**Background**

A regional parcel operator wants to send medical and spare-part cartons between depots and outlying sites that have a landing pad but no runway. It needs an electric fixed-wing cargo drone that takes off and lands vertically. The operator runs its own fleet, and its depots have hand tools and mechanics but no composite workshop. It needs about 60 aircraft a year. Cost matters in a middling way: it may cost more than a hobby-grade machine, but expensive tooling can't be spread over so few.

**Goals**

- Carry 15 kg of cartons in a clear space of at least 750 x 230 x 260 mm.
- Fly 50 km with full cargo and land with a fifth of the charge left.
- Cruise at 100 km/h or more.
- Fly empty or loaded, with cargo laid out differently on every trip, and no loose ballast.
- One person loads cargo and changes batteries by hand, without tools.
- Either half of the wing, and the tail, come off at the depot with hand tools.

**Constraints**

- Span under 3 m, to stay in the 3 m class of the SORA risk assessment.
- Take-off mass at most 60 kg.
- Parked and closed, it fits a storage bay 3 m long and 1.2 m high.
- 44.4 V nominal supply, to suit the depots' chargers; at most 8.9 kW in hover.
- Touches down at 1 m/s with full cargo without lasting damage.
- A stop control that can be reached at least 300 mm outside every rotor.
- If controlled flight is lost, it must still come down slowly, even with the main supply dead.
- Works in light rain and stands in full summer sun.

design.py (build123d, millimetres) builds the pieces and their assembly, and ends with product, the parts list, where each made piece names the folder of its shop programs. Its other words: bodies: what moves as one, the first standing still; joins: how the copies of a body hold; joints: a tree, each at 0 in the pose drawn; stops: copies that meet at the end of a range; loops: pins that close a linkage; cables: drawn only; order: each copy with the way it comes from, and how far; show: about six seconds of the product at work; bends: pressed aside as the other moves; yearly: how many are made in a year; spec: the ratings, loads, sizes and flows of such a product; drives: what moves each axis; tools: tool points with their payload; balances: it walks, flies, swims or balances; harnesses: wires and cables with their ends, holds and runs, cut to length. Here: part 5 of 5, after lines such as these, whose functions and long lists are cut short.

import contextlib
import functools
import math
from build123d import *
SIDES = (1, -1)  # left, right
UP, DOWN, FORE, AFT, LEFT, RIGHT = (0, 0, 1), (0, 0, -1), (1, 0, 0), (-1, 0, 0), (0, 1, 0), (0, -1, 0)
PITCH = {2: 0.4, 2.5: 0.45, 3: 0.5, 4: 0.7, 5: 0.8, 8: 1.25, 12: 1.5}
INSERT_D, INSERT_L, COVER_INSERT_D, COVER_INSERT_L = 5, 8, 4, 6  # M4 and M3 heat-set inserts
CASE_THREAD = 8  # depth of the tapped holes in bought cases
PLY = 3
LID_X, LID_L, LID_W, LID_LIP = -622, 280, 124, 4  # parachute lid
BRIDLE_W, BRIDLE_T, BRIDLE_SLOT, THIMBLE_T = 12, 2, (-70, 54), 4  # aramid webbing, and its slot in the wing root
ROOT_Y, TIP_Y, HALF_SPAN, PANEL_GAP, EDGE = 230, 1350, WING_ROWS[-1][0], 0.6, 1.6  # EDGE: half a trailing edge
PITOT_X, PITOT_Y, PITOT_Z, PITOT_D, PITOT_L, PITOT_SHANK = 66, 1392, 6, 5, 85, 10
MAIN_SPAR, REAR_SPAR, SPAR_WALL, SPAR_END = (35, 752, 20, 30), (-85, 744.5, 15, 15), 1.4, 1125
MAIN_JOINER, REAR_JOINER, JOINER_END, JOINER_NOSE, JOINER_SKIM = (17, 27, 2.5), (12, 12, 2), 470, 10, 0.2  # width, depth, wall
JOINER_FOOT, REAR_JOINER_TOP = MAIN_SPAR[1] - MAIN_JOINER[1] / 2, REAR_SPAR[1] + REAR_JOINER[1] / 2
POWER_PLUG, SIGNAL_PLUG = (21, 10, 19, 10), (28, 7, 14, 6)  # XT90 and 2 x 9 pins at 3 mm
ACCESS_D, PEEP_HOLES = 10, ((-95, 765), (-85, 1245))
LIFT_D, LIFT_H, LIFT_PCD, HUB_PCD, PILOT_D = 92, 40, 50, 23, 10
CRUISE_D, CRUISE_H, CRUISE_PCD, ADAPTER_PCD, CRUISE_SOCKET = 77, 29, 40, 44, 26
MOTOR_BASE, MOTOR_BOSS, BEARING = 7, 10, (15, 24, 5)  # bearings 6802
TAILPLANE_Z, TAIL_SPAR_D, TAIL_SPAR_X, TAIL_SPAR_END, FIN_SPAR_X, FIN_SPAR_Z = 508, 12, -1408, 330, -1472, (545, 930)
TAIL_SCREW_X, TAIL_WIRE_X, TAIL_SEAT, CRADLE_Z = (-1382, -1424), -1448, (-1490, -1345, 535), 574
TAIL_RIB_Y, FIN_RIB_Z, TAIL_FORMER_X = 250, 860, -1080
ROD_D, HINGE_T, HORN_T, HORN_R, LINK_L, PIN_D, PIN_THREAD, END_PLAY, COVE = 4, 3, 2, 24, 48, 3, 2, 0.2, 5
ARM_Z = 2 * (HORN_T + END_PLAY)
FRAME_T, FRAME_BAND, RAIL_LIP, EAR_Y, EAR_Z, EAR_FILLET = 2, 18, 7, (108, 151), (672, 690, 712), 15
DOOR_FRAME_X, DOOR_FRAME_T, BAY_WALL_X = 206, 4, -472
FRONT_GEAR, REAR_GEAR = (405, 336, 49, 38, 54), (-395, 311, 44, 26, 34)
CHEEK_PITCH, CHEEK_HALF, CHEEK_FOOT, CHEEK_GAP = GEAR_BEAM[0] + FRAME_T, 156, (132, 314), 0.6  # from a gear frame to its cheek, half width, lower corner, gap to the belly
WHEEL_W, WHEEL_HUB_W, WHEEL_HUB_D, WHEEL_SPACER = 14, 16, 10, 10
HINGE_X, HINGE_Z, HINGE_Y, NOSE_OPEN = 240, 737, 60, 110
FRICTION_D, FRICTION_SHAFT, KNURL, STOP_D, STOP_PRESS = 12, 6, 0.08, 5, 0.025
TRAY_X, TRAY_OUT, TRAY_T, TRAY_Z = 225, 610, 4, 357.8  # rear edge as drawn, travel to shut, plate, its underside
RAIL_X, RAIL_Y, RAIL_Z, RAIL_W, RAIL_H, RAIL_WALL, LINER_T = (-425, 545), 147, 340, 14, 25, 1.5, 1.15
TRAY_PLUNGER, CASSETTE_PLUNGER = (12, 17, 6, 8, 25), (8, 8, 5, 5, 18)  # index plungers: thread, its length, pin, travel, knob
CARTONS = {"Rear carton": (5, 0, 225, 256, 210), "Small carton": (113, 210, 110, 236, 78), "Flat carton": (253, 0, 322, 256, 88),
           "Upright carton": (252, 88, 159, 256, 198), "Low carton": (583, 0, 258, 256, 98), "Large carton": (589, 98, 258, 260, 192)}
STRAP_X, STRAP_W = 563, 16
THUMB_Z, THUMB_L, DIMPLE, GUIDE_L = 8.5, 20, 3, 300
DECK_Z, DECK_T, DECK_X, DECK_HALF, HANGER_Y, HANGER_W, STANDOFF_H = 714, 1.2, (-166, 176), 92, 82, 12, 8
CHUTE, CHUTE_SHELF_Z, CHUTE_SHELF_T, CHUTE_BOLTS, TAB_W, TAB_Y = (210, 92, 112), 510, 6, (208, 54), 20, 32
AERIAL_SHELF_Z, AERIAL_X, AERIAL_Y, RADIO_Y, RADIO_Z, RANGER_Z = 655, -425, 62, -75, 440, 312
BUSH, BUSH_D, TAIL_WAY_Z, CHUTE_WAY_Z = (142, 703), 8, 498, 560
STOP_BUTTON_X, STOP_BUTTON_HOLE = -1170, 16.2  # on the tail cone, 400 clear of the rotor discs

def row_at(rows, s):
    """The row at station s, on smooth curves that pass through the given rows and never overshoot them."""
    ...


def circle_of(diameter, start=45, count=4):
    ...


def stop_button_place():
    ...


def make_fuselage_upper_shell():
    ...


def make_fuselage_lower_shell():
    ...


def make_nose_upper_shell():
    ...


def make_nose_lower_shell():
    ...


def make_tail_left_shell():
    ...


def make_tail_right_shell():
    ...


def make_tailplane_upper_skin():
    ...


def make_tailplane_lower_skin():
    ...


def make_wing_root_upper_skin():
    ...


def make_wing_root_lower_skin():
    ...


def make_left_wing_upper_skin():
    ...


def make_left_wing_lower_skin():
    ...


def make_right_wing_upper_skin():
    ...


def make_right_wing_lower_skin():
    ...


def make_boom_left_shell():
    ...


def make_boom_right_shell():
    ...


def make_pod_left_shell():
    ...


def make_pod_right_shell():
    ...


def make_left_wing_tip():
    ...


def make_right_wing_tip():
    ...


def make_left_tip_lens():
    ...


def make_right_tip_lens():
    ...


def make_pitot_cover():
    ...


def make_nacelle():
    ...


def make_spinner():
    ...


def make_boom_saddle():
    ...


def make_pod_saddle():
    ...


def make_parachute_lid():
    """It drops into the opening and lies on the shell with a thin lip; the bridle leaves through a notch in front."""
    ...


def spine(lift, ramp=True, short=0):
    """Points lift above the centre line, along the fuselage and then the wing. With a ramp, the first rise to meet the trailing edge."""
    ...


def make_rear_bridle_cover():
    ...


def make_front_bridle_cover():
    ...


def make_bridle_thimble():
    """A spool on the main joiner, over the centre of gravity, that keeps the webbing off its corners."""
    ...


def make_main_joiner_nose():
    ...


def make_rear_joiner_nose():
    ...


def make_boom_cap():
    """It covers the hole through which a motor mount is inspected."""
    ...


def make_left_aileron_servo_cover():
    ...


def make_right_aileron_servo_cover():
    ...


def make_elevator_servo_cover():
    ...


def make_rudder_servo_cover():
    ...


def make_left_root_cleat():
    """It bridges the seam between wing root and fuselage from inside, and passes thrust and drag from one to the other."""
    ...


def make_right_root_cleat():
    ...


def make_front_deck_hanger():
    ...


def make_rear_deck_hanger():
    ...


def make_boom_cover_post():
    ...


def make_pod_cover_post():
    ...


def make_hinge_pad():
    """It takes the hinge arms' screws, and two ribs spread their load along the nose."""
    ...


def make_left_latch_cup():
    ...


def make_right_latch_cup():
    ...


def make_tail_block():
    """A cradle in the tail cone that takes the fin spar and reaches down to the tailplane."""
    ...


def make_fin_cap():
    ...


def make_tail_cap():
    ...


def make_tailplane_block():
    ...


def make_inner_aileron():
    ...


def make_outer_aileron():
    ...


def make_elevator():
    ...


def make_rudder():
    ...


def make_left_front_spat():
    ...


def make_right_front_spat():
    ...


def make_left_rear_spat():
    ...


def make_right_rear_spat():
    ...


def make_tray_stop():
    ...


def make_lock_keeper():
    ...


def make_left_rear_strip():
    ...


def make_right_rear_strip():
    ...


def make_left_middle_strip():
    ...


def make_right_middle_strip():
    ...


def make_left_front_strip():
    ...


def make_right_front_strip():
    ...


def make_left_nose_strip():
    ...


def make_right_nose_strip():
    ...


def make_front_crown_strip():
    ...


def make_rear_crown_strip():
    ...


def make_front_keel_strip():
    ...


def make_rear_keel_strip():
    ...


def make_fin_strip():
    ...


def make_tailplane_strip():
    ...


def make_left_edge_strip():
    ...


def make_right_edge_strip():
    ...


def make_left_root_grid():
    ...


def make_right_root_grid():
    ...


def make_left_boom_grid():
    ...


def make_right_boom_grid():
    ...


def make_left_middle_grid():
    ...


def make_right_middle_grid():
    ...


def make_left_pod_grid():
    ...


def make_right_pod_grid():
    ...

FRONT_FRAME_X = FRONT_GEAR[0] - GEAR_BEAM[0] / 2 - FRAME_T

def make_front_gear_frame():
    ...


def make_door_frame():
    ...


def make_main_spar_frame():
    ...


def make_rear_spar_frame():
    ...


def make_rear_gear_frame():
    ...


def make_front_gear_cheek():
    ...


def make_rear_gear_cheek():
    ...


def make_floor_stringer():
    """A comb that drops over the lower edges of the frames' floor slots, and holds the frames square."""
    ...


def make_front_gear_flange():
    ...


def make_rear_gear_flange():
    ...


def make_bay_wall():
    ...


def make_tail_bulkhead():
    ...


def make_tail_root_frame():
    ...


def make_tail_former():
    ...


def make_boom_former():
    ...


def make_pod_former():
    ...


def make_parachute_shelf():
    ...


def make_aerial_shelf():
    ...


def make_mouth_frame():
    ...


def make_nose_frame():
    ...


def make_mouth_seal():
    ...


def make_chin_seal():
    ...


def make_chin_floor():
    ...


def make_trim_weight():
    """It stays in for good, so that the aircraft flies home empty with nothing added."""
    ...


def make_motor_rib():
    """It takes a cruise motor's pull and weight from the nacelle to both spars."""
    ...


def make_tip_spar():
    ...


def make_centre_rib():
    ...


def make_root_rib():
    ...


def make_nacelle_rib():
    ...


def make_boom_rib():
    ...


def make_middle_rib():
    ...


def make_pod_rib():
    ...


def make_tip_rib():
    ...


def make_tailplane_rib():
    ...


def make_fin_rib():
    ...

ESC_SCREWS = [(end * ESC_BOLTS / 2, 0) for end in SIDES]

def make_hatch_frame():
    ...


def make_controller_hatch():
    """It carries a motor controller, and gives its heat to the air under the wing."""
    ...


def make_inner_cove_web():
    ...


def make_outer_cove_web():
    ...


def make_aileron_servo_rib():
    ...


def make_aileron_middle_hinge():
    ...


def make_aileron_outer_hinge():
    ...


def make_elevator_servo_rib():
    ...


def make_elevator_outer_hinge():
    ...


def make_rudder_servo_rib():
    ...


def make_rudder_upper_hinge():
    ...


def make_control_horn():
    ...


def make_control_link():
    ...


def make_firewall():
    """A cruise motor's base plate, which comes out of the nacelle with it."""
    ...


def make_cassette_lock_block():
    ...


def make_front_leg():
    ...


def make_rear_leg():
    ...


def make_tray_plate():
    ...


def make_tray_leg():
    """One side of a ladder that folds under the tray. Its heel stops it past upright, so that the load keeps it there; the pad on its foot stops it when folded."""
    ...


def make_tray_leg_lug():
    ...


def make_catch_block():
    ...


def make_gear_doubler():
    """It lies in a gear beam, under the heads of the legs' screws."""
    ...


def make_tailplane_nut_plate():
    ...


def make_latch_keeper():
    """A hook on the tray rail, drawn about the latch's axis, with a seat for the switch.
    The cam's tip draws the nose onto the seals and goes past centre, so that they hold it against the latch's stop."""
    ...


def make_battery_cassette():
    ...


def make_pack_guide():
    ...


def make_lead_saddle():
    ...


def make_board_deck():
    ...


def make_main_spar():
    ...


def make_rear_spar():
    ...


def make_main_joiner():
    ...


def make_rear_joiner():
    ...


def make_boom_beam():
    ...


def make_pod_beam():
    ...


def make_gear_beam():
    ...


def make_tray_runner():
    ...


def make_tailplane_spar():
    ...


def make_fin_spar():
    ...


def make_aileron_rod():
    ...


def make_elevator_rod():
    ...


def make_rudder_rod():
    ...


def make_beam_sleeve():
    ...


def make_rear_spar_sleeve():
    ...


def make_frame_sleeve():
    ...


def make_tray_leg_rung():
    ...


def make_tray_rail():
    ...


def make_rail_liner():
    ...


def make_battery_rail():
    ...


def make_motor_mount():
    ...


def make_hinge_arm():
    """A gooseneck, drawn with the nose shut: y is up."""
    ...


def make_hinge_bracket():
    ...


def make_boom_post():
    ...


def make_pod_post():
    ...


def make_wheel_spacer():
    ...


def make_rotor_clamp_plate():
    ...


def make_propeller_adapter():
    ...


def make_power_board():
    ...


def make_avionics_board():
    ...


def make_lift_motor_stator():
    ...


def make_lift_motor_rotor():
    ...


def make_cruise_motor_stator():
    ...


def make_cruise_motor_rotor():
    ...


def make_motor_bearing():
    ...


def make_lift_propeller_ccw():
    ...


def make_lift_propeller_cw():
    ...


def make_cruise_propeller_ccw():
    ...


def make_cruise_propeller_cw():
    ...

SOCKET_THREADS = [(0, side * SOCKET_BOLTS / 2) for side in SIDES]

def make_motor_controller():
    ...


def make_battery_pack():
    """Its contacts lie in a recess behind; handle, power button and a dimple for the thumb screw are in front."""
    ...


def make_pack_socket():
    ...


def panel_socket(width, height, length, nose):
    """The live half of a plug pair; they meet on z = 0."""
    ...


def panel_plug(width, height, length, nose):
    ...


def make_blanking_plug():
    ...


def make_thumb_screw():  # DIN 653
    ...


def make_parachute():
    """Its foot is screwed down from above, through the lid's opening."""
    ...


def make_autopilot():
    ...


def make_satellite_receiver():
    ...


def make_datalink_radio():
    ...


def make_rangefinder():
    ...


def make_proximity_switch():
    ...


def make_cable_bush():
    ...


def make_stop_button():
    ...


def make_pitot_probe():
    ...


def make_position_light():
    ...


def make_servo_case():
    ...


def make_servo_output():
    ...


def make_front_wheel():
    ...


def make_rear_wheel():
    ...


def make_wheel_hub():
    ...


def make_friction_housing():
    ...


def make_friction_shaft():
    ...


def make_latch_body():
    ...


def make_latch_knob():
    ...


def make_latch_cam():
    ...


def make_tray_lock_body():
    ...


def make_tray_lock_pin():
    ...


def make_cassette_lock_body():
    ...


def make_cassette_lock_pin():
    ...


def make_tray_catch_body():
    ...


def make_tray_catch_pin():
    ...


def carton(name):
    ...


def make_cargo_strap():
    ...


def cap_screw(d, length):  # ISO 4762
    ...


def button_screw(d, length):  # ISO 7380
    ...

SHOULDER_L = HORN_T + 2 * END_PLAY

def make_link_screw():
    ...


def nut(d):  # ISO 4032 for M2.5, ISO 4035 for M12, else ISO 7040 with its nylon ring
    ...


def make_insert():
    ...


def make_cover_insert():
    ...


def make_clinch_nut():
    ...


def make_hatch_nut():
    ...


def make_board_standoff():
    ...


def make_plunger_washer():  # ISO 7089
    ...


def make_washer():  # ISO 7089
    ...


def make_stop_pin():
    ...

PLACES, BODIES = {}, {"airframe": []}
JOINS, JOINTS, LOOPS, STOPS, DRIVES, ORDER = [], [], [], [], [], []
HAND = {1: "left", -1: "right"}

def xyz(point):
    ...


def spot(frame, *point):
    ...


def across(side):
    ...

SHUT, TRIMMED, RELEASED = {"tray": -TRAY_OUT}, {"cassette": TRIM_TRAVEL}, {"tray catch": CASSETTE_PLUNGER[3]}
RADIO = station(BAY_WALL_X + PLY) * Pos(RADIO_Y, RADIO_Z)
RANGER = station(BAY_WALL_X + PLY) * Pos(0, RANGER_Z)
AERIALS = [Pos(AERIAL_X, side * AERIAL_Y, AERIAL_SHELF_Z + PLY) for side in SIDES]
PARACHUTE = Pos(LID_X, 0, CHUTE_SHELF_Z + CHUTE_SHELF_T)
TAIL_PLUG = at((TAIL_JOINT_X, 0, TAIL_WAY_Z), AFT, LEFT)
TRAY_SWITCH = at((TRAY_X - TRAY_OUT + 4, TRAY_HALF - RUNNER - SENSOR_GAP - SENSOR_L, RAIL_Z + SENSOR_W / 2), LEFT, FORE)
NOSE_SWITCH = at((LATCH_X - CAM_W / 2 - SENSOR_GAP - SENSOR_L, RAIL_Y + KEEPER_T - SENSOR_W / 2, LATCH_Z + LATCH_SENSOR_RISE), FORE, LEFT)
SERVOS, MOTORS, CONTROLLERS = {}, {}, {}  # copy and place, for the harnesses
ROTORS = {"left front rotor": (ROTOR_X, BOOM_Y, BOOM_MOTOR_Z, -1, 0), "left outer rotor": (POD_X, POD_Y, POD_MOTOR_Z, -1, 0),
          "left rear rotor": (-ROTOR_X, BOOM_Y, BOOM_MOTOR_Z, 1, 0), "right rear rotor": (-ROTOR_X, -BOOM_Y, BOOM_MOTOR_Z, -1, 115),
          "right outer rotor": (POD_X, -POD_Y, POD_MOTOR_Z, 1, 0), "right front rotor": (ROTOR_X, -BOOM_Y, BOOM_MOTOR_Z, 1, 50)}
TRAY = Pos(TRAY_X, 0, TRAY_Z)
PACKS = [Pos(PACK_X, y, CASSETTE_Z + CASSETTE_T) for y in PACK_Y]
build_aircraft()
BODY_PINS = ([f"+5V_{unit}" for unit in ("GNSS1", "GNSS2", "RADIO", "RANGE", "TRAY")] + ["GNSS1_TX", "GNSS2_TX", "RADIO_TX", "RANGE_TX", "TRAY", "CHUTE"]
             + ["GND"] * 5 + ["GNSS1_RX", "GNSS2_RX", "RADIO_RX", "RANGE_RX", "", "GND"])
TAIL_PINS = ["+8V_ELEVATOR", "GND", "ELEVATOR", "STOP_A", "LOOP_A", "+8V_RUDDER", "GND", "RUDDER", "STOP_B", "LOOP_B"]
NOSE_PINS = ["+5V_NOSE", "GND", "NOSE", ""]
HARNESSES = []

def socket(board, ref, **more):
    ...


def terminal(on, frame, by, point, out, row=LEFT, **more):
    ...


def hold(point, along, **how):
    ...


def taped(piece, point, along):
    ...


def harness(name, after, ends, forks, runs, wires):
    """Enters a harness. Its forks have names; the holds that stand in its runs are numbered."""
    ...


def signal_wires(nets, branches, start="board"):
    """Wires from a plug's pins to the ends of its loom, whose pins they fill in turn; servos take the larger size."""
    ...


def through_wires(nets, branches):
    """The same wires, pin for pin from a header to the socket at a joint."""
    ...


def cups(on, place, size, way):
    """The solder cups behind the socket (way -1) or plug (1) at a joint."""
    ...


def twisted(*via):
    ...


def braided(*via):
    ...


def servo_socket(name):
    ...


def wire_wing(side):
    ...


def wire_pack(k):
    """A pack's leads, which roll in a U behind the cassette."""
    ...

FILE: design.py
def wire_fuselage():
    after = "@avionics"
    for k in range(1, len(PACKS) + 1):
        wire_pack(k)
    frame_x, rail_top = DOOR_FRAME_X + DOOR_FRAME_T + 1.4, RAIL_Z + RAIL_H + 1.4
    ends = {"board": socket("Avionics", "J1", after=after, fitted_in_place=True), "switch": terminal("Proximity switch-2", NOSE_SWITCH, "lead", (-3.5, 0, 0), DOWN)}
    run = twisted("board", 130, [192, 70, 724], [190, 130, 708], hold((DOOR_FRAME_X + 2, *BUSH), FORE, by="glue", on="Cable bush-1"), 120, [222, 160, 685],
                  taped("Door frame", (frame_x, 194, 610), DOWN), 172, taped("Door frame", (frame_x, 200, 440), DOWN), 165, [235, 165, 385],
                  taped("Tray rail", (310, RAIL_Y - 3, rail_top), FORE), 71, taped("Front gear frame", (FRONT_FRAME_X + 1, RAIL_Y + 3, rail_top + RAIL_LIP), FORE), 53,
                  taped("Front gear cheek", (FRONT_FRAME_X + CHEEK_PITCH + 1, RAIL_Y + 3, rail_top + RAIL_LIP), FORE), 51, taped("Tray rail", (480, RAIL_Y - 3, rail_top), FORE), 80, "switch")
    harness("nose switch", "Proximity switch-2", ends, {}, [run], signal_wires(NOSE_PINS, {"switch": (1, 2, 3)}))

    wall_x, shelf_top = BAY_WALL_X + PLY, AERIAL_SHELF_Z + PLY
    ends = {"board": socket("Avionics", "J4", after="Autopilot-1"), "parachute": terminal("Parachute-1", PARACHUTE, "JST GH 2", (CHUTE[0] / 2, 0, CHUTE_WAY_Z - CHUTE_SHELF_Z - CHUTE_SHELF_T), FORE),
            **{f"{HAND[side]} receiver": terminal(f"Satellite receiver-{k}", place, "JST GH 4", (0, -side * 24, 5), across(-side), FORE, keyed="by length") for k, side, place in zip((1, 2), SIDES, AERIALS)},
            "radio": terminal("Datalink radio-1", RADIO, "JST GH 4", (40, 0, 9), FORE, keyed="by length"), "rangefinder": terminal("Rangefinder-1", RANGER, "JST GH 4", (0, 17, 11), LEFT, FORE, keyed="by length"),
            "switch": terminal("Proximity switch-1", TRAY_SWITCH, "lead", (-6, 0, 6), AFT)}
    forks = {"shelf": taped("Aerial shelf", (AERIAL_X + 22, 6, shelf_top + 3.2), AFT), "upper": taped("Bay wall", (wall_x + 2.8, 6, 595), DOWN),
             "lower": taped("Bay wall", (wall_x + 2.8, 14, 468), DOWN)}
    runs = [braided("board", 145, [24, 22, 732], [-10, 18, 750], taped("Rear joiner", (REAR_SPAR[0], 6, REAR_JOINER_TOP + 3.2), AFT), 342, [-200, 3, 742], [-270, 3, 733], [-315, 4, 710], [-365, 6, 676],
                    "shelf", 120, [-452, 6, 655], "upper", 135, [-462, 16, 530], "lower"),
            twisted("shelf", 45, [-422, 18, 663], "left receiver"), twisted("shelf", 55, [-422, -10, 668], "right receiver"),
            twisted("upper", 80, [-464, 3, 572], [-475, 0, CHUTE_WAY_Z], "parachute"), twisted("lower", 65, [-460, 0, 444], "radio"), twisted("lower", 145, [-462, 6, 400], "rangefinder"),
            twisted("lower", 90, taped("Bay wall", (wall_x + 1.4, 28, 385), DOWN), 150, [-430, 100, 349], "switch")]
    branches = {"left receiver": (1, 6, 17, 12), "right receiver": (2, 7, 18, 13), "radio": (3, 8, 19, 14), "rangefinder": (4, 9, 20, 15), "switch": (5, 16, 10), "parachute": (11, 22)}
    harness("body", after, ends, forks, runs, signal_wires(BODY_PINS, branches))

    branches = {"elevator servo": (1, 2, 3), "rudder servo": (6, 7, 8), "button": (4, 5, 9, 10)}
    ends = {"board": socket("Avionics", "J5", after="Autopilot-1", fitted_in_place=True), "socket": cups("Signal socket-1", TAIL_PLUG, SIGNAL_PLUG, -1)}
    run = braided("board", 150, [24, -28, 732], [-10, -26, 750], [-55, -14, 753], taped("Rear joiner", (REAR_SPAR[0], -8, REAR_JOINER_TOP + 2.4), AFT),
                  470, [-200, -4, 738], [-300, -6, 708], [-365, -6, 682], [-435, -7, 674], [-456, -8, 652], taped("Bay wall", (wall_x + 2.4, -16, 595), DOWN),
                  330, [-460, -14, 525], [-462, -4, 502], [-480, 0, TAIL_WAY_Z], taped("Parachute shelf", (LID_X - 60, 0, CHUTE_SHELF_Z - 2.4), AFT), 100, "socket")
    harness("tail lead", after, ends, {}, [run], through_wires(TAIL_PINS, branches))
    button = stop_button_place().location
    ends = {"plug": cups("Signal plug-1", TAIL_PLUG, SIGNAL_PLUG, 1), "elevator servo": servo_socket("elevator"), "rudder servo": servo_socket("rudder"),
            "button": terminal("Stop button-1", button, "solder", (0, 0, -26), DOWN, pins={str(k): spot(button, x, y, -26) for k, (x, y) in enumerate(circle_of(9), 1)})}
    forks = {"cone": hold((TAIL_FORMER_X - 30, 0, 539), AFT), "fin": hold((TAIL_SCREW_X[1], 0, 552), AFT)}
    runs = [braided("plug", 290, hold((TAIL_FORMER_X + PLY / 2, 0, 538), AFT, by="glue", on="Tail former-1"), 33, "cone"),
            braided("cone", 325, "fin"), twisted("cone", 110, [STOP_BUTTON_X + 12, -6, 552], "button"),
            twisted("fin", 80, [TAIL_WIRE_X, 0, 538], [TAIL_WIRE_X, -1, 520], [-1457, -7, TAILPLANE_Z], "elevator servo"),
            twisted("fin", 130, [FIN_SPAR_X, -14, 560], [-1522, -4, 570], "rudder servo")]
    harness("tail", after, ends, forks, runs, signal_wires(TAIL_PINS, branches, "plug"))


def bridle():
    """Aramid webbing, 15 kN, from the parachute over the outside of the back, and hitched round the thimble through the wing's slot."""
    back, wing = spine(BRIDLE_T / 2 + 0.15)
    (x, z, *_), outside = MAIN_SPAR, back[1:-1] + [point for point in wing if point[0] < BRIDLE_SLOT[0] + 40]
    reach, rise = ((size + BRIDLE_T) / 2 + THIMBLE_T + 0.2 for size in MAIN_JOINER[:2])
    start, lip = (LID_X + 90, CHUTE_SHELF_Z + CHUTE_SHELF_T + CHUTE[2]), LID_X + LID_L / 2 - LID_LIP - 2
    turn = [(0, rise), (reach - 2, rise - 2), (reach, 0), (reach - 2, 2 - rise), (0, -rise), (2 - reach, 2 - rise), (-reach, 0), (-reach - 6, rise - 2)]
    path = [Vector(u, 0, v) for u, v in (start, (lip - 12, back[0][1] - 12), (lip, row_at(back, lip)[0]), *outside, *((x + u, z + v) for u, v in turn))]
    ways = [((b - a).normalized() + (c - b).normalized()).normalized() for a, b, c in zip(path, path[1:], path[2:])]
    return {"d": BRIDLE_T, "finish": "yellow fabric", "through": [["airframe", xyz(point), xyz(way)] for point, way in zip(path, (UP, *ways, AFT))]}


wire_fuselage()
for wing in SIDES:
    wire_wing(wing)


# ---------------------------------------------------------------- list of pieces

RED, WHITE, BLACK, METAL = "#e0140c paint", "white paint", "black paint", "aluminium"
MADE = [  # material, finish, pieces
    ("ASA", RED, "Fuselage upper shell, Nose upper shell, Tail left shell, Tail right shell, Tailplane upper skin, Tailplane lower skin, Wing root upper skin, "
                 "Wing root lower skin, Left wing upper skin, Left wing lower skin, Right wing upper skin, Right wing lower skin"),
    ("ASA", WHITE, "Fuselage lower shell, Nose lower shell, Boom left shell, Boom right shell, Pod left shell, Pod right shell"),
    ("PA12", RED, "Left wing tip, Right wing tip, Nacelle, Spinner, Boom saddle, Pod saddle, Tail block, Fin cap, Tail cap, Inner aileron, Outer aileron, Elevator, Rudder, "
                  "Left aileron servo cover, Right aileron servo cover, Elevator servo cover, Rudder servo cover, Rear bridle cover, Front bridle cover"),
    ("PA12", WHITE, "Parachute lid, Left latch cup, Right latch cup, Left front spat, Right front spat, Left rear spat, Right rear spat, Boom cap"),
    ("PA12", "#e8dfc8 plastic", "Pitot cover, Tailplane block"),
    ("PA12", "black plastic", "Hinge pad, Tray stop, Lock keeper, Left root cleat, Right root cleat, Front deck hanger, Rear deck hanger, Boom cover post, Pod cover post, "
                              "Tail bulkhead, Tail root frame, Front gear flange, Rear gear flange, Bridle thimble, Main joiner nose, Rear joiner nose, Lead saddle, "
                              "Left rear strip, Right rear strip, Left middle strip, Right middle strip, Left front strip, Right front strip, Left nose strip, Right nose strip, "
                              "Front crown strip, Rear crown strip, Front keel strip, Rear keel strip, Fin strip, Tailplane strip, Left edge strip, Right edge strip, "
                              "Left root grid, Right root grid, Left boom grid, Right boom grid, Left middle grid, Right middle grid, Left pod grid, Right pod grid"),
    ("resin", "#2a2a2e plastic", "Left tip lens, Right tip lens"),
    ("plywood", "birch", "Bay wall, Tail former, Boom former, Pod former, Parachute shelf, Aerial shelf, Root rib, Nacelle rib, Middle rib, Pod rib, Tip rib, Tailplane rib, Fin rib, "
                         "Floor stringer, Pack guide, Tip spar, Inner cove web, Outer cove web"),
    ("plywood", WHITE, "Mouth frame, Nose frame, Chin floor"),
    ("plywood", BLACK, "Tray plate"),
    ("foam", "grey foam", "Mouth seal, Chin seal"),
    ("mild steel S235", "zinc steel", "Trim weight"),
    ("phenolic laminate", "#3a2418 plastic", "Centre rib, Boom rib, Aileron servo rib, Aileron middle hinge, Aileron outer hinge, Elevator servo rib, "
                                             "Elevator outer hinge, Rudder servo rib, Rudder upper hinge"),
    ("PA6", "black plastic", "Rail liner"),
    ("aluminium 6061-T6", METAL, "Front gear frame, Main spar frame, Rear spar frame, Rear gear frame, Front gear cheek, Rear gear cheek, Motor rib, Gear doubler, Tailplane nut plate, Control horn, Control link, "
                                 "Latch keeper, Main spar, Rear spar, Boom beam, Pod beam, Gear beam, Tailplane spar, Fin spar, Firewall, Hatch frame, "
                                 "Motor mount, Boom post, Pod post, Wheel spacer, Propeller adapter, Beam sleeve, Rear spar sleeve, Frame sleeve"),
    ("aluminium 6061-T6", "black anodised", "Tray runner, Tray rail, Battery rail, Tray leg, Tray leg rung, Tray leg lug, Hinge bracket, Rotor clamp plate, Cassette lock block, Catch block"),
    ("aluminium 6061-T6", RED, "Controller hatch"),
    ("aluminium 7075-T6", "black anodised", "Hinge arm"),
    ("aluminium 7075-T6", METAL, "Main joiner, Rear joiner, Door frame, Aileron rod, Elevator rod, Rudder rod"),
    ("aluminium 7075-T6", WHITE, "Front leg, Rear leg"),
    ("aluminium 5052-H32", METAL, "Board deck"),
    ("aluminium 5052-H32", "black anodised", "Battery cassette"),
    ("FR4", "green plastic", "Power board, Avionics board"),
]


def tapped(d, holes, male=False):
    return [{"male": male, "d": d, "pitch": PITCH[d], "from": xyz(start), "to": xyz(end)} for start, end in holes]


def tapped_along_z(d, points, first, last):
    return tapped(d, [((x, y, first), (x, y, last)) for x, y in points])


def unit(name, finish, grams, material="aluminium", **more):
    return {"bought": name, "finish": finish, "material": material, "grams": grams, **more}


LIFT_MOTOR = "brushless outrunner motor 92 x 40, 120 rpm/V, 44.4 V, 2800 W"
CRUISE_MOTOR = "brushless outrunner motor 77 x 29, 220 rpm/V, 44.4 V, 2000 W"
SERVO = "brushless servo 15 mm, 8 V, 2.2 N m, steel gears and magnetic encoder"
TORQUE_HINGE, LATCH = "torque hinge insert 12 x 14, 3 N m, knurled", "quarter-turn cam latch 14 with wing knob and detents"
TRAY_INDEX, CASSETTE_INDEX = ("index plunger M{0}, pin {2} x {3}, with rest position".format(*sizes) for sizes in (TRAY_PLUNGER, CASSETTE_PLUNGER))
FRONT_WHEEL, REAR_WHEEL = (f"polyurethane wheel {gear[4]} x {WHEEL_W} on ball bearings" for gear in (FRONT_GEAR, REAR_GEAR))
DARK, CARBON = "black paint", "#1c1c1e plastic"
BOUGHT = {
    "Lift motor stator": unit(LIFT_MOTOR, DARK, 300, threads=tapped_along_z(4, circle_of(LIFT_PCD), 0, MOTOR_BASE)),
    "Lift motor rotor": unit(LIFT_MOTOR, DARK, 170, threads=tapped_along_z(4, circle_of(HUB_PCD), LIFT_H, LIFT_H - MOTOR_BOSS + 1)),
    "Lift motor bearing": unit(LIFT_MOTOR, "steel", 7, "steel"),
    "Cruise motor stator": unit(CRUISE_MOTOR, METAL, 220, threads=tapped_along_z(4, circle_of(CRUISE_PCD), 0, MOTOR_BASE)),
    "Cruise motor rotor": unit(CRUISE_MOTOR, DARK, 120, threads=tapped_along_z(3, circle_of(ADAPTER_PCD), CRUISE_H, CRUISE_H - MOTOR_BOSS + 1)),
    "Cruise motor bearing": unit(CRUISE_MOTOR, "steel", 7, "steel"),
    "Lift propeller ccw": unit("carbon propeller 29 x 9.5 inch, anticlockwise", CARBON, 95, "carbon fibre"),
    "Lift propeller cw": unit("carbon propeller 29 x 9.5 inch, clockwise", CARBON, 95, "carbon fibre"),
    "Cruise propeller ccw": unit("carbon propeller 16 x 15 inch, anticlockwise", "#8c8e94 plastic", 50, "carbon fibre"),
    "Cruise propeller cw": unit("carbon propeller 16 x 15 inch, clockwise", "#8c8e94 plastic", 50, "carbon fibre"),
    "Motor controller": unit("brushless speed controller 12S, 80 A, 120 A peak, sealed, isolated two-way DShot input", DARK, 95, threads=tapped_along_z(3, ESC_SCREWS, 0, CASE_THREAD)),
    "Battery pack": unit("smart lithium battery pack 12S, 44.4 V, 14 Ah, 7 C, with BMS, thermistor, 100 A fuse, precharged power switch, power button, auxiliary output and CAN", "black plastic", 2290, "plastic"),

    "Pack socket": unit("blind-mate battery socket 60 V, two contacts of 100 A and five for signals", "black plastic", 40, "plastic", threads=tapped_along_z(4, SOCKET_THREADS, 0, CASE_THREAD)),
    "Thumb screw": unit(f"knurled thumb screw DIN 653 M4x{THUMB_L}, nylon patch", "stainless steel", 7, "stainless steel", threads=tapped(4, [((0, 0, 0), (0, 0, -THUMB_L))], True)),
    "Power socket": unit("XT90 socket, 45 A, 90 A peak", "yellow plastic", 7, "PA6"), "Power plug": unit("XT90 plug, 45 A, 90 A peak", "yellow plastic", 7, "PA6"),
    "Signal socket": unit("blind-mate socket 2 x 9 at 3 mm, 5 A", "black plastic", 4, "PA6"), "Signal plug": unit("blind-mate plug 2 x 9 at 3 mm, 5 A", "black plastic", 4, "PA6"),
    "Blanking plug": unit(f"rubber blanking plug {ACCESS_D}", "#8c100a rubber", 0.2, "rubber"),
    "Parachute": unit("rescue parachute for 60 kg in its launcher, with own cell and fall trigger", "orange plastic", 1350, "plastic"),
    "Autopilot": unit("autopilot module 5 V with three inertial units and two barometers", "orange plastic", 35),
    "Satellite receiver": unit("GNSS receiver 5 V with compass and patch aerial", "black plastic", 35, "plastic"),
    "Datalink radio": unit("LTE and 868 MHz data link 5 V with built-in aerials", "grey plastic", 70, "plastic"),
    "Rangefinder": unit("laser rangefinder 5 V, 50 m", "black plastic", 25, "plastic"),
    "Proximity switch": unit("capacitive proximity sensor 5 V, 6 mm", "black plastic", 6, "plastic"),
    "Cable bush": unit("rubber cable bush 8 x 6", "black rubber", 0.2, "rubber"),
    "Stop button": unit("latching stop button 16 mm, two gold-plated break contacts, 60 V 1 A, sealed", "red plastic", 15, "plastic"),
    "Pitot probe": unit("pitot probe with airspeed sensor 5 V", METAL, 14),
    "Position light": unit("LED position light 5 V 1 W", "clear", 3, "plastic"),
    "Servo case": unit(SERVO, DARK, 36), "Servo output": unit(SERVO, METAL, 4, threads=tapped_along_z(PIN_THREAD, [(0, -HORN_R)], ARM_Z + 0.5, ARM_Z + 0.5 + HORN_T)),
    "Link screw": unit(f"shoulder screw {PIN_D} x {SHOULDER_L}, M{PIN_THREAD}, with thread lock", "stainless steel", 0.5, "stainless steel",
                       threads=tapped(PIN_THREAD, [((0, 0, -SHOULDER_L), (0, 0, -SHOULDER_L - HORN_T))], True)),
    "Front wheel": unit(FRONT_WHEEL, "black rubber", 34, "polyurethane"), "Rear wheel": unit(REAR_WHEEL, "black rubber", 14, "polyurethane"),
    "Front wheel hub": unit(FRONT_WHEEL, "steel", 8, "steel", threads=tapped_along_z(5, [(0, 0)], WHEEL_HUB_W / 2, -WHEEL_HUB_W / 2)),
    "Rear wheel hub": unit(REAR_WHEEL, "steel", 8, "steel", threads=tapped_along_z(5, [(0, 0)], WHEEL_HUB_W / 2, -WHEEL_HUB_W / 2)),
    "Friction housing": unit(TORQUE_HINGE, "blackened steel", 9, "steel"), "Friction shaft": unit(TORQUE_HINGE, "steel", 6, "steel"),
    "Latch body": unit(LATCH, "black plastic", 3, "PA6"), "Latch knob": unit(LATCH, "black plastic", 10, "PA6"), "Latch cam": unit(LATCH, "zinc steel", 8, "steel"),
    "Tray lock body": unit(TRAY_INDEX, "blackened steel", 22, "steel", threads=tapped(TRAY_PLUNGER[0], [((0, 0, 0), (0, 0, -TRAY_PLUNGER[1]))], True)),
    **dict.fromkeys(("Cassette lock body", "Tray catch body"), unit(CASSETTE_INDEX, "blackened steel", 9, "steel", threads=tapped(CASSETTE_PLUNGER[0], [((0, 0, 0), (0, 0, -CASSETTE_PLUNGER[1]))], True))),
    "Tray lock pin": unit(TRAY_INDEX, "black plastic", 18, "steel"), **dict.fromkeys(("Cassette lock pin", "Tray catch pin"), unit(CASSETTE_INDEX, "black plastic", 9, "steel")),
    "Stop pin": unit(f"hardened dowel pin {STOP_D} x 20, {STOP_PRESS} oversize", "steel", 3, "bearing steel 100Cr6"),
    "Cargo strap": unit("webbing strap 16 mm with hook and loop", "black fabric", 15, "webbing", flexible=True),
    **{name: unit("empty carton {} x {} x {}".format(*size[2:]), "#c08d52 paint", round(math.prod(size[2:]) / 45000), "card", prop=True) for name, size in CARTONS.items()},
}
STANDARD = {
    # The button screws, some of which touch the skins, have a nylon patch, as thread lock cracks ASA
    **{name: ("ISO7380 {}, nylon patch" if name.startswith("Button") else "ISO4762 {}, thread lock").format(name.split()[-1]) for name in PLACES if "crew M" in name},
    "Nut M2.5": "ISO4032 M2.5", "Lock nut M5": "ISO7040 M5", "Lock nut M8": "ISO7040 M8", "Insert": f"INSERT M4x{INSERT_L}", "Clinch nut": "CLINCH M4",
    "Board standoff": f"STANDOFF M3x{STANDOFF_H}", "Cover insert": f"INSERT M3x{COVER_INSERT_L}", "Hatch nut": "CLINCH M3", "Nut M12": "ISO4035 M12x1.5", "Plunger washer": "ISO7089 M12", "Washer": "ISO7089 M4",
}
PIECES = {
    **{name: {"folder": name.lower().replace(" ", "_"), "material": material, "finish": finish} for material, finish, names in MADE for name in names.split(", ")},
    **BOUGHT, **{name: {"bought": size} for name, size in STANDARD.items()},
}
for unpainted in ("Nose upper shell", "Nose lower shell", "Fuselage upper shell", "Fuselage lower shell"):
    PIECES[unpainted]["inside"] = "#566e28 plastic"


def copies(name, piece):
    return [place * piece for place in PLACES[name]]


if __name__ == "__main__":
    assembly = Compound(children=[
        *copies("Fuselage lower shell", make_fuselage_lower_shell()),  # Fuselage lower shell
        *copies("Chin floor", make_chin_floor()),  # Chin floor
        *copies("Trim weight", make_trim_weight()),  # Trim weight
        *copies("Button screw M5x25", button_screw(5, 25)),  # Button screw M5x25
        *copies("Lock nut M5", nut(5)),  # Lock nut M5
        *copies("Chin seal", make_chin_seal()),  # Chin seal
        *copies("Lock keeper", make_lock_keeper()),  # Lock keeper
        *copies("Floor stringer", make_floor_stringer()),  # Floor stringer
        *copies("Main spar frame", make_main_spar_frame()),  # Main spar frame
        *copies("Rear spar frame", make_rear_spar_frame()),  # Rear spar frame
        *copies("Door frame", make_door_frame()),  # Door frame
        *copies("Clinch nut", make_clinch_nut()),  # Clinch nut
        *copies("Cable bush", make_cable_bush()),  # Cable bush
        *copies("Front gear frame", make_front_gear_frame()),  # Front gear frame
        *copies("Front gear flange", make_front_gear_flange()),  # Front gear flange
        *copies("Gear beam", make_gear_beam()),  # Gear beam
        *copies("Gear doubler", make_gear_doubler()),  # Gear doubler
        *copies("Frame sleeve", make_frame_sleeve()),  # Frame sleeve
        *copies("Front gear cheek", make_front_gear_cheek()),  # Front gear cheek
        *copies("Screw M5x65", cap_screw(5, 65)),  # Screw M5x65
        *copies("Rear gear frame", make_rear_gear_frame()),  # Rear gear frame
        *copies("Rear gear flange", make_rear_gear_flange()),  # Rear gear flange
        *copies("Rear gear cheek", make_rear_gear_cheek()),  # Rear gear cheek
        *copies("Proximity switch", make_proximity_switch()),  # Proximity switch
        *copies("Left front strip", make_left_front_strip()),  # Left front strip
        *copies("Left middle strip", make_left_middle_strip()),  # Left middle strip
        *copies("Left rear strip", make_left_rear_strip()),  # Left rear strip
        *copies("Bay wall", make_bay_wall()),  # Bay wall
        *copies("Parachute shelf", make_parachute_shelf()),  # Parachute shelf
        *copies("Tail bulkhead", make_tail_bulkhead()),  # Tail bulkhead
        *copies("Signal socket", panel_socket(*SIGNAL_PLUG)),  # Signal socket
        *copies("Aerial shelf", make_aerial_shelf()),  # Aerial shelf
        *copies("Satellite receiver", make_satellite_receiver()),  # Satellite receiver
        *copies("Datalink radio", make_datalink_radio()),  # Datalink radio
        *copies("Rangefinder", make_rangefinder()),  # Rangefinder
        *copies("Right front strip", make_right_front_strip()),  # Right front strip
        *copies("Right middle strip", make_right_middle_strip()),  # Right middle strip
        *copies("Right rear strip", make_right_rear_strip()),  # Right rear strip
        *copies("Tray rail", make_tray_rail()),  # Tray rail
        *copies("Rail liner", make_rail_liner()),  # Rail liner
        *copies("Tray stop", make_tray_stop()),  # Tray stop
        *copies("Latch keeper", make_latch_keeper()),  # Latch keeper
        *copies("Battery rail", make_battery_rail()),  # Battery rail
        *copies("Catch block", make_catch_block()),  # Catch block
        *copies("Cassette lock block", make_cassette_lock_block()),  # Cassette lock block
        *copies("Cassette lock body", make_cassette_lock_body()),  # Cassette lock body
        *copies("Cassette lock pin", make_cassette_lock_pin()),  # Cassette lock pin
        *copies("Screw M3x10", cap_screw(3, 10)),  # Screw M3x10
        *copies("Front leg", make_front_leg()),  # Front leg
        *copies("Screw M5x14", cap_screw(5, 14)),  # Screw M5x14
        *copies("Left front spat", make_left_front_spat()),  # Left front spat
        *copies("Wheel spacer", make_wheel_spacer()),  # Wheel spacer
        *copies("Front wheel hub", make_wheel_hub()),  # Front wheel hub
        *copies("Front wheel", make_front_wheel()),  # Front wheel
        *copies("Button screw M5x30", button_screw(5, 30)),  # Button screw M5x30
        *copies("Rear leg", make_rear_leg()),  # Rear leg
        *copies("Left rear spat", make_left_rear_spat()),  # Left rear spat
        *copies("Rear wheel hub", make_wheel_hub()),  # Rear wheel hub
        *copies("Rear wheel", make_rear_wheel()),  # Rear wheel
        *copies("Right front spat", make_right_front_spat()),  # Right front spat
        *copies("Right rear spat", make_right_rear_spat()),  # Right rear spat
        *copies("Tail root frame", make_tail_root_frame()),  # Tail root frame
        *copies("Signal plug", panel_plug(*SIGNAL_PLUG)),  # Signal plug
        *copies("Screw M5x20", cap_screw(5, 20)),  # Screw M5x20
        *copies("Tail left shell", make_tail_left_shell()),  # Tail left shell
        *copies("Stop button", make_stop_button()),  # Stop button
        *copies("Front crown strip", make_front_crown_strip()),  # Front crown strip
        *copies("Rear crown strip", make_rear_crown_strip()),  # Rear crown strip
        *copies("Front keel strip", make_front_keel_strip()),  # Front keel strip
        *copies("Rear keel strip", make_rear_keel_strip()),  # Rear keel strip
        *copies("Fin strip", make_fin_strip()),  # Fin strip
        *copies("Tail former", make_tail_former()),  # Tail former
        *copies("Tail block", make_tail_block()),  # Tail block
        *copies("Tailplane nut plate", make_tailplane_nut_plate()),  # Tailplane nut plate
        *copies("Fin spar", make_fin_spar()),  # Fin spar
        *copies("Fin rib", make_fin_rib()),  # Fin rib
        *copies("Rudder rod", make_rudder_rod()),  # Rudder rod
        *copies("Rudder", make_rudder()),  # Rudder
        *copies("Rudder upper hinge", make_rudder_upper_hinge()),  # Rudder upper hinge
        *copies("Control horn", make_control_horn()),  # Control horn
        *copies("Rudder servo rib", make_rudder_servo_rib()),  # Rudder servo rib
        *copies("Servo case", make_servo_case()),  # Servo case
        *copies("Servo output", make_servo_output()),  # Servo output
        *copies("Screw M2.5x8", cap_screw(2.5, 8)),  # Screw M2.5x8
        *copies("Nut M2.5", nut(2.5)),  # Nut M2.5
        *copies("Control link", make_control_link()),  # Control link
        *copies("Link screw", make_link_screw()),  # Link screw
        *copies("Tailplane upper skin", make_tailplane_upper_skin()),  # Tailplane upper skin
        *copies("Tailplane strip", make_tailplane_strip()),  # Tailplane strip
        *copies("Tailplane spar", make_tailplane_spar()),  # Tailplane spar
        *copies("Tailplane block", make_tailplane_block()),  # Tailplane block
        *copies("Tailplane rib", make_tailplane_rib()),  # Tailplane rib
        *copies("Elevator rod", make_elevator_rod()),  # Elevator rod
        *copies("Elevator", make_elevator()),  # Elevator
        *copies("Elevator servo rib", make_elevator_servo_rib()),  # Elevator servo rib
        *copies("Elevator outer hinge", make_elevator_outer_hinge()),  # Elevator outer hinge
        *copies("Washer", make_washer()),  # Washer
        *copies("Button screw M4x40", button_screw(4, 40)),  # Button screw M4x40
        *copies("Fuselage upper shell", make_fuselage_upper_shell()),  # Fuselage upper shell
        *copies("Mouth frame", make_mouth_frame()),  # Mouth frame
        *copies("Mouth seal", make_mouth_seal()),  # Mouth seal
        *copies("Wing root lower skin", make_wing_root_lower_skin()),  # Wing root lower skin
        *copies("Left root cleat", make_left_root_cleat()),  # Left root cleat
        *copies("Right root cleat", make_right_root_cleat()),  # Right root cleat
        *copies("Main joiner", make_main_joiner()),  # Main joiner
        *copies("Bridle thimble", make_bridle_thimble()),  # Bridle thimble
        *copies("Front deck hanger", make_front_deck_hanger()),  # Front deck hanger
        *copies("Insert", make_insert()),  # Insert
        *copies("Rear joiner", make_rear_joiner()),  # Rear joiner
        *copies("Rear deck hanger", make_rear_deck_hanger()),  # Rear deck hanger
        *copies("Centre rib", make_centre_rib()),  # Centre rib
        *copies("Power socket", panel_socket(*POWER_PLUG)),  # Power socket
        *copies("Main joiner nose", make_main_joiner_nose()),  # Main joiner nose
        *copies("Rear joiner nose", make_rear_joiner_nose()),  # Rear joiner nose
        *copies("Screw M5x30", cap_screw(5, 30)),  # Screw M5x30
        *copies("Screw M5x25", cap_screw(5, 25)),  # Screw M5x25
        *copies("Board deck", make_board_deck()),  # Board deck
        *copies("Board standoff", make_board_standoff()),  # Board standoff
        *copies("Power board", make_power_board()),  # Power board
        *copies("Screw M3x8", cap_screw(3, 8)),  # Screw M3x8
        *copies("Avionics board", make_avionics_board()),  # Avionics board
        *copies("Autopilot", make_autopilot()),  # Autopilot
        *copies("Button screw M4x8", button_screw(4, 8)),  # Button screw M4x8
        *copies("Battery cassette", make_battery_cassette()),  # Battery cassette
        *copies("Pack guide", make_pack_guide()),  # Pack guide
        *copies("Lead saddle", make_lead_saddle()),  # Lead saddle
        *copies("Pack socket", make_pack_socket()),  # Pack socket
        *copies("Battery pack", make_battery_pack()),  # Battery pack
        *copies("Thumb screw", make_thumb_screw()),  # Thumb screw
        *copies("Main spar", make_main_spar()),  # Main spar
        *copies("Rear spar", make_rear_spar()),  # Rear spar
        *copies("Root rib", make_root_rib()),  # Root rib
        *copies("Power plug", panel_plug(*POWER_PLUG)),  # Power plug
        *copies("Motor rib", make_motor_rib()),  # Motor rib
        *copies("Nacelle rib", make_nacelle_rib()),  # Nacelle rib
        *copies("Boom rib", make_boom_rib()),  # Boom rib
        *copies("Middle rib", make_middle_rib()),  # Middle rib
        *copies("Pod rib", make_pod_rib()),  # Pod rib
        *copies("Tip spar", make_tip_spar()),  # Tip spar
        *copies("Tip rib", make_tip_rib()),  # Tip rib
        *copies("Hatch frame", make_hatch_frame()),  # Hatch frame
        *copies("Hatch nut", make_hatch_nut()),  # Hatch nut
        *copies("Screw M4x35", cap_screw(4, 35)),  # Screw M4x35
        *copies("Left wing lower skin", make_left_wing_lower_skin()),  # Left wing lower skin
        *copies("Controller hatch", make_controller_hatch()),  # Controller hatch
        *copies("Motor controller", make_motor_controller()),  # Motor controller
        *copies("Button screw M3x8", button_screw(3, 8)),  # Button screw M3x8
        *copies("Button screw M3x6", button_screw(3, 6)),  # Button screw M3x6
        *copies("Aileron rod", make_aileron_rod()),  # Aileron rod
        *copies("Inner aileron", make_inner_aileron()),  # Inner aileron
        *copies("Aileron middle hinge", make_aileron_middle_hinge()),  # Aileron middle hinge
        *copies("Outer aileron", make_outer_aileron()),  # Outer aileron
        *copies("Aileron outer hinge", make_aileron_outer_hinge()),  # Aileron outer hinge
        *copies("Aileron servo rib", make_aileron_servo_rib()),  # Aileron servo rib
        *copies("Inner cove web", make_inner_cove_web()),  # Inner cove web
        *copies("Outer cove web", make_outer_cove_web()),  # Outer cove web
        *copies("Boom beam", make_boom_beam()),  # Boom beam
        *copies("Boom former", make_boom_former()),  # Boom former
        *copies("Boom post", make_boom_post()),  # Boom post
        *copies("Beam sleeve", make_beam_sleeve()),  # Beam sleeve
        *copies("Screw M5x40", cap_screw(5, 40)),  # Screw M5x40
        *copies("Motor mount", make_motor_mount()),  # Motor mount
        *copies("Lift motor stator", make_lift_motor_stator()),  # Lift motor stator
        *copies("Lift motor rotor", make_lift_motor_rotor()),  # Lift motor rotor
        *copies("Lift motor bearing", make_motor_bearing()),  # Lift motor bearing
        *copies("Screw M4x10", cap_screw(4, 10)),  # Screw M4x10
        *copies("Boom cover post", make_boom_cover_post()),  # Boom cover post
        *copies("Cover insert", make_cover_insert()),  # Cover insert
        *copies("Boom right shell", make_boom_right_shell()),  # Boom right shell
        *copies("Boom saddle", make_boom_saddle()),  # Boom saddle
        *copies("Button screw M5x40", button_screw(5, 40)),  # Button screw M5x40
        *copies("Rear spar sleeve", make_rear_spar_sleeve()),  # Rear spar sleeve
        *copies("Pod beam", make_pod_beam()),  # Pod beam
        *copies("Pod former", make_pod_former()),  # Pod former
        *copies("Pod post", make_pod_post()),  # Pod post
        *copies("Pod cover post", make_pod_cover_post()),  # Pod cover post
        *copies("Pod right shell", make_pod_right_shell()),  # Pod right shell
        *copies("Pod saddle", make_pod_saddle()),  # Pod saddle
        *copies("Right wing lower skin", make_right_wing_lower_skin()),  # Right wing lower skin
        *copies("Left wing tip", make_left_wing_tip()),  # Left wing tip
        *copies("Left tip lens", make_left_tip_lens()),  # Left tip lens
        *copies("Position light", make_position_light()),  # Position light
        *copies("Pitot probe", make_pitot_probe()),  # Pitot probe
        *copies("Boom left shell", make_boom_left_shell()),  # Boom left shell
        *copies("Pod left shell", make_pod_left_shell()),  # Pod left shell
        *copies("Boom cap", make_boom_cap()),  # Boom cap
        *copies("Left root grid", make_left_root_grid()),  # Left root grid
        *copies("Left boom grid", make_left_boom_grid()),  # Left boom grid
        *copies("Left middle grid", make_left_middle_grid()),  # Left middle grid
        *copies("Left pod grid", make_left_pod_grid()),  # Left pod grid
        *copies("Left edge strip", make_left_edge_strip()),  # Left edge strip
        *copies("Left wing upper skin", make_left_wing_upper_skin()),  # Left wing upper skin
        *copies("Blanking plug", make_blanking_plug()),  # Blanking plug
        *copies("Nacelle", make_nacelle()),  # Nacelle
        *copies("Firewall", make_firewall()),  # Firewall
        *copies("Cruise motor stator", make_cruise_motor_stator()),  # Cruise motor stator
        *copies("Cruise motor rotor", make_cruise_motor_rotor()),  # Cruise motor rotor
        *copies("Cruise motor bearing", make_motor_bearing()),  # Cruise motor bearing
        *copies("Screw M4x14", cap_screw(4, 14)),  # Screw M4x14
        *copies("Right wing tip", make_right_wing_tip()),  # Right wing tip
        *copies("Right tip lens", make_right_tip_lens()),  # Right tip lens
        *copies("Right root grid", make_right_root_grid()),  # Right root grid
        *copies("Right boom grid", make_right_boom_grid()),  # Right boom grid
        *copies("Right middle grid", make_right_middle_grid()),  # Right middle grid
        *copies("Right pod grid", make_right_pod_grid()),  # Right pod grid
        *copies("Right edge strip", make_right_edge_strip()),  # Right edge strip
        *copies("Right wing upper skin", make_right_wing_upper_skin()),  # Right wing upper skin
        *copies("Tail right shell", make_tail_right_shell()),  # Tail right shell
        *copies("Fin cap", make_fin_cap()),  # Fin cap
        *copies("Tail cap", make_tail_cap()),  # Tail cap
        *copies("Tailplane lower skin", make_tailplane_lower_skin()),  # Tailplane lower skin
        *copies("Parachute", make_parachute()),  # Parachute
        *copies("Parachute lid", make_parachute_lid()),  # Parachute lid
        *copies("Wing root upper skin", make_wing_root_upper_skin()),  # Wing root upper skin
        *copies("Rear bridle cover", make_rear_bridle_cover()),  # Rear bridle cover
        *copies("Front bridle cover", make_front_bridle_cover()),  # Front bridle cover
        *copies("Left aileron servo cover", make_left_aileron_servo_cover()),  # Left aileron servo cover
        *copies("Right aileron servo cover", make_right_aileron_servo_cover()),  # Right aileron servo cover
        *copies("Elevator servo cover", make_elevator_servo_cover()),  # Elevator servo cover
        *copies("Rudder servo cover", make_rudder_servo_cover()),  # Rudder servo cover
        *copies("Hinge bracket", make_hinge_bracket()),  # Hinge bracket
        *copies("Stop pin", make_stop_pin()),  # Stop pin
        *copies("Friction housing", make_friction_housing()),  # Friction housing
        *copies("Friction shaft", make_friction_shaft()),  # Friction shaft
        *copies("Hinge arm", make_hinge_arm()),  # Hinge arm
        *copies("Screw M4x16", cap_screw(4, 16)),  # Screw M4x16
        *copies("Nose upper shell", make_nose_upper_shell()),  # Nose upper shell
        *copies("Hinge pad", make_hinge_pad()),  # Hinge pad
        *copies("Left nose strip", make_left_nose_strip()),  # Left nose strip
        *copies("Right nose strip", make_right_nose_strip()),  # Right nose strip
        *copies("Nose lower shell", make_nose_lower_shell()),  # Nose lower shell
        *copies("Nose frame", make_nose_frame()),  # Nose frame
        *copies("Left latch cup", make_left_latch_cup()),  # Left latch cup
        *copies("Latch body", make_latch_body()),  # Latch body
        *copies("Latch knob", make_latch_knob()),  # Latch knob
        *copies("Latch cam", make_latch_cam()),  # Latch cam
        *copies("Right latch cup", make_right_latch_cup()),  # Right latch cup
        *copies("Lift propeller cw", make_lift_propeller_cw()),  # Lift propeller cw
        *copies("Rotor clamp plate", make_rotor_clamp_plate()),  # Rotor clamp plate
        *copies("Screw M4x25", cap_screw(4, 25)),  # Screw M4x25
        *copies("Lift propeller ccw", make_lift_propeller_ccw()),  # Lift propeller ccw
        *copies("Propeller adapter", make_propeller_adapter()),  # Propeller adapter
        *copies("Cruise propeller cw", make_cruise_propeller_cw()),  # Cruise propeller cw
        *copies("Lock nut M8", nut(8)),  # Lock nut M8
        *copies("Spinner", make_spinner()),  # Spinner
        *copies("Pitot cover", make_pitot_cover()),  # Pitot cover
        *copies("Cruise propeller ccw", make_cruise_propeller_ccw()),  # Cruise propeller ccw
        *copies("Tray plate", make_tray_plate()),  # Tray plate
        *copies("Tray runner", make_tray_runner()),  # Tray runner
        *copies("Tray leg rung", make_tray_leg_rung()),  # Tray leg rung
        *copies("Tray leg", make_tray_leg()),  # Tray leg
        *copies("Tray leg lug", make_tray_leg_lug()),  # Tray leg lug
        *copies("Button screw M3x12", button_screw(3, 12)),  # Button screw M3x12
        *copies("Tray lock body", make_tray_lock_body()),  # Tray lock body
        *copies("Tray lock pin", make_tray_lock_pin()),  # Tray lock pin
        *copies("Plunger washer", make_plunger_washer()),  # Plunger washer
        *copies("Nut M12", nut(12)),  # Nut M12
        *copies("Tray catch body", make_tray_catch_body()),  # Tray catch body
        *copies("Tray catch pin", make_tray_catch_pin()),  # Tray catch pin
        *copies("Rear carton", carton("Rear carton")),  # Rear carton
        *copies("Small carton", carton("Small carton")),  # Small carton
        *copies("Flat carton", carton("Flat carton")),  # Flat carton
        *copies("Upright carton", carton("Upright carton")),  # Upright carton
        *copies("Low carton", carton("Low carton")),  # Low carton
        *copies("Large carton", carton("Large carton")),  # Large carton
        *copies("Cargo strap", make_cargo_strap()),  # Cargo strap
    ])

LIFT_OFF = {name: 1080 * rotor[3] for name, rotor in ROTORS.items()}
SERVO_JOINTS = [f"{name} servo" for name in SERVOS]

product = {
    "name": "Lift-and-cruise cargo drone",
    "yearly": 60,
    "pieces": PIECES, "bodies": BODIES, "joins": JOINS, "joints": JOINTS, "loops": LOOPS, "stops": STOPS, "drives": DRIVES, "order": ORDER, "harnesses": HARNESSES,
    "bends": [["Mouth seal-1", "Nose frame-1"], ["Chin seal-1", "Nose lower shell-1"]],  # the foam is squeezed by a third, not bent aside
    "cables": [bridle()],
    # The neutral point lies at x = -2, and it flies with its centre of gravity from x = 15 to 45. The cassette moves that by 30 loaded and 40 empty:
    # empty, it is at 17 with the cassette forward; with 15 kg spread over the tray, at 28; with 15 kg under the strap, at 29 with the cassette aft.
    "tools": [{"on": "Tray plate-1", "at": spot(TRAY, STRAP_X, 0, TRAY_T), "payload_kg": 15}],
    "balances": True,
    "show": [
        {"move": {f"{hand} pitot cover": 2 * PITOT_L for hand in HAND.values()}, "seconds": 0.3},
        {"move": SHUT | TRIMMED, "seconds": 1.2},
        {"move": {"tray lock": -TRAY_PLUNGER[3], "cassette lock": -CASSETTE_PLUNGER[3]}, "seconds": 0.2},
        {"move": {"nose": -NOSE_OPEN}, "seconds": 1.2},
        {"move": {"left latch": -90, "right latch": -90}, "seconds": 0.3},
        {"move": dict.fromkeys(SERVO_JOINTS, 20), "seconds": 0.4},
        {"move": dict.fromkeys(SERVO_JOINTS, -20), "seconds": 0.5},
        {"move": dict.fromkeys(SERVO_JOINTS, 0), "seconds": 0.3},
        {"move": {**LIFT_OFF, "left propeller": -1440, "right propeller": 1440}, "seconds": 2.4, "steady": True},
    ],
    # 52 kg at take-off, less 15 kg of cargo
    "spec": {"grams": 37000, "size": [None, 2 * HALF_SPAN, None], "volts": 44.4, "watts": 8900},
}
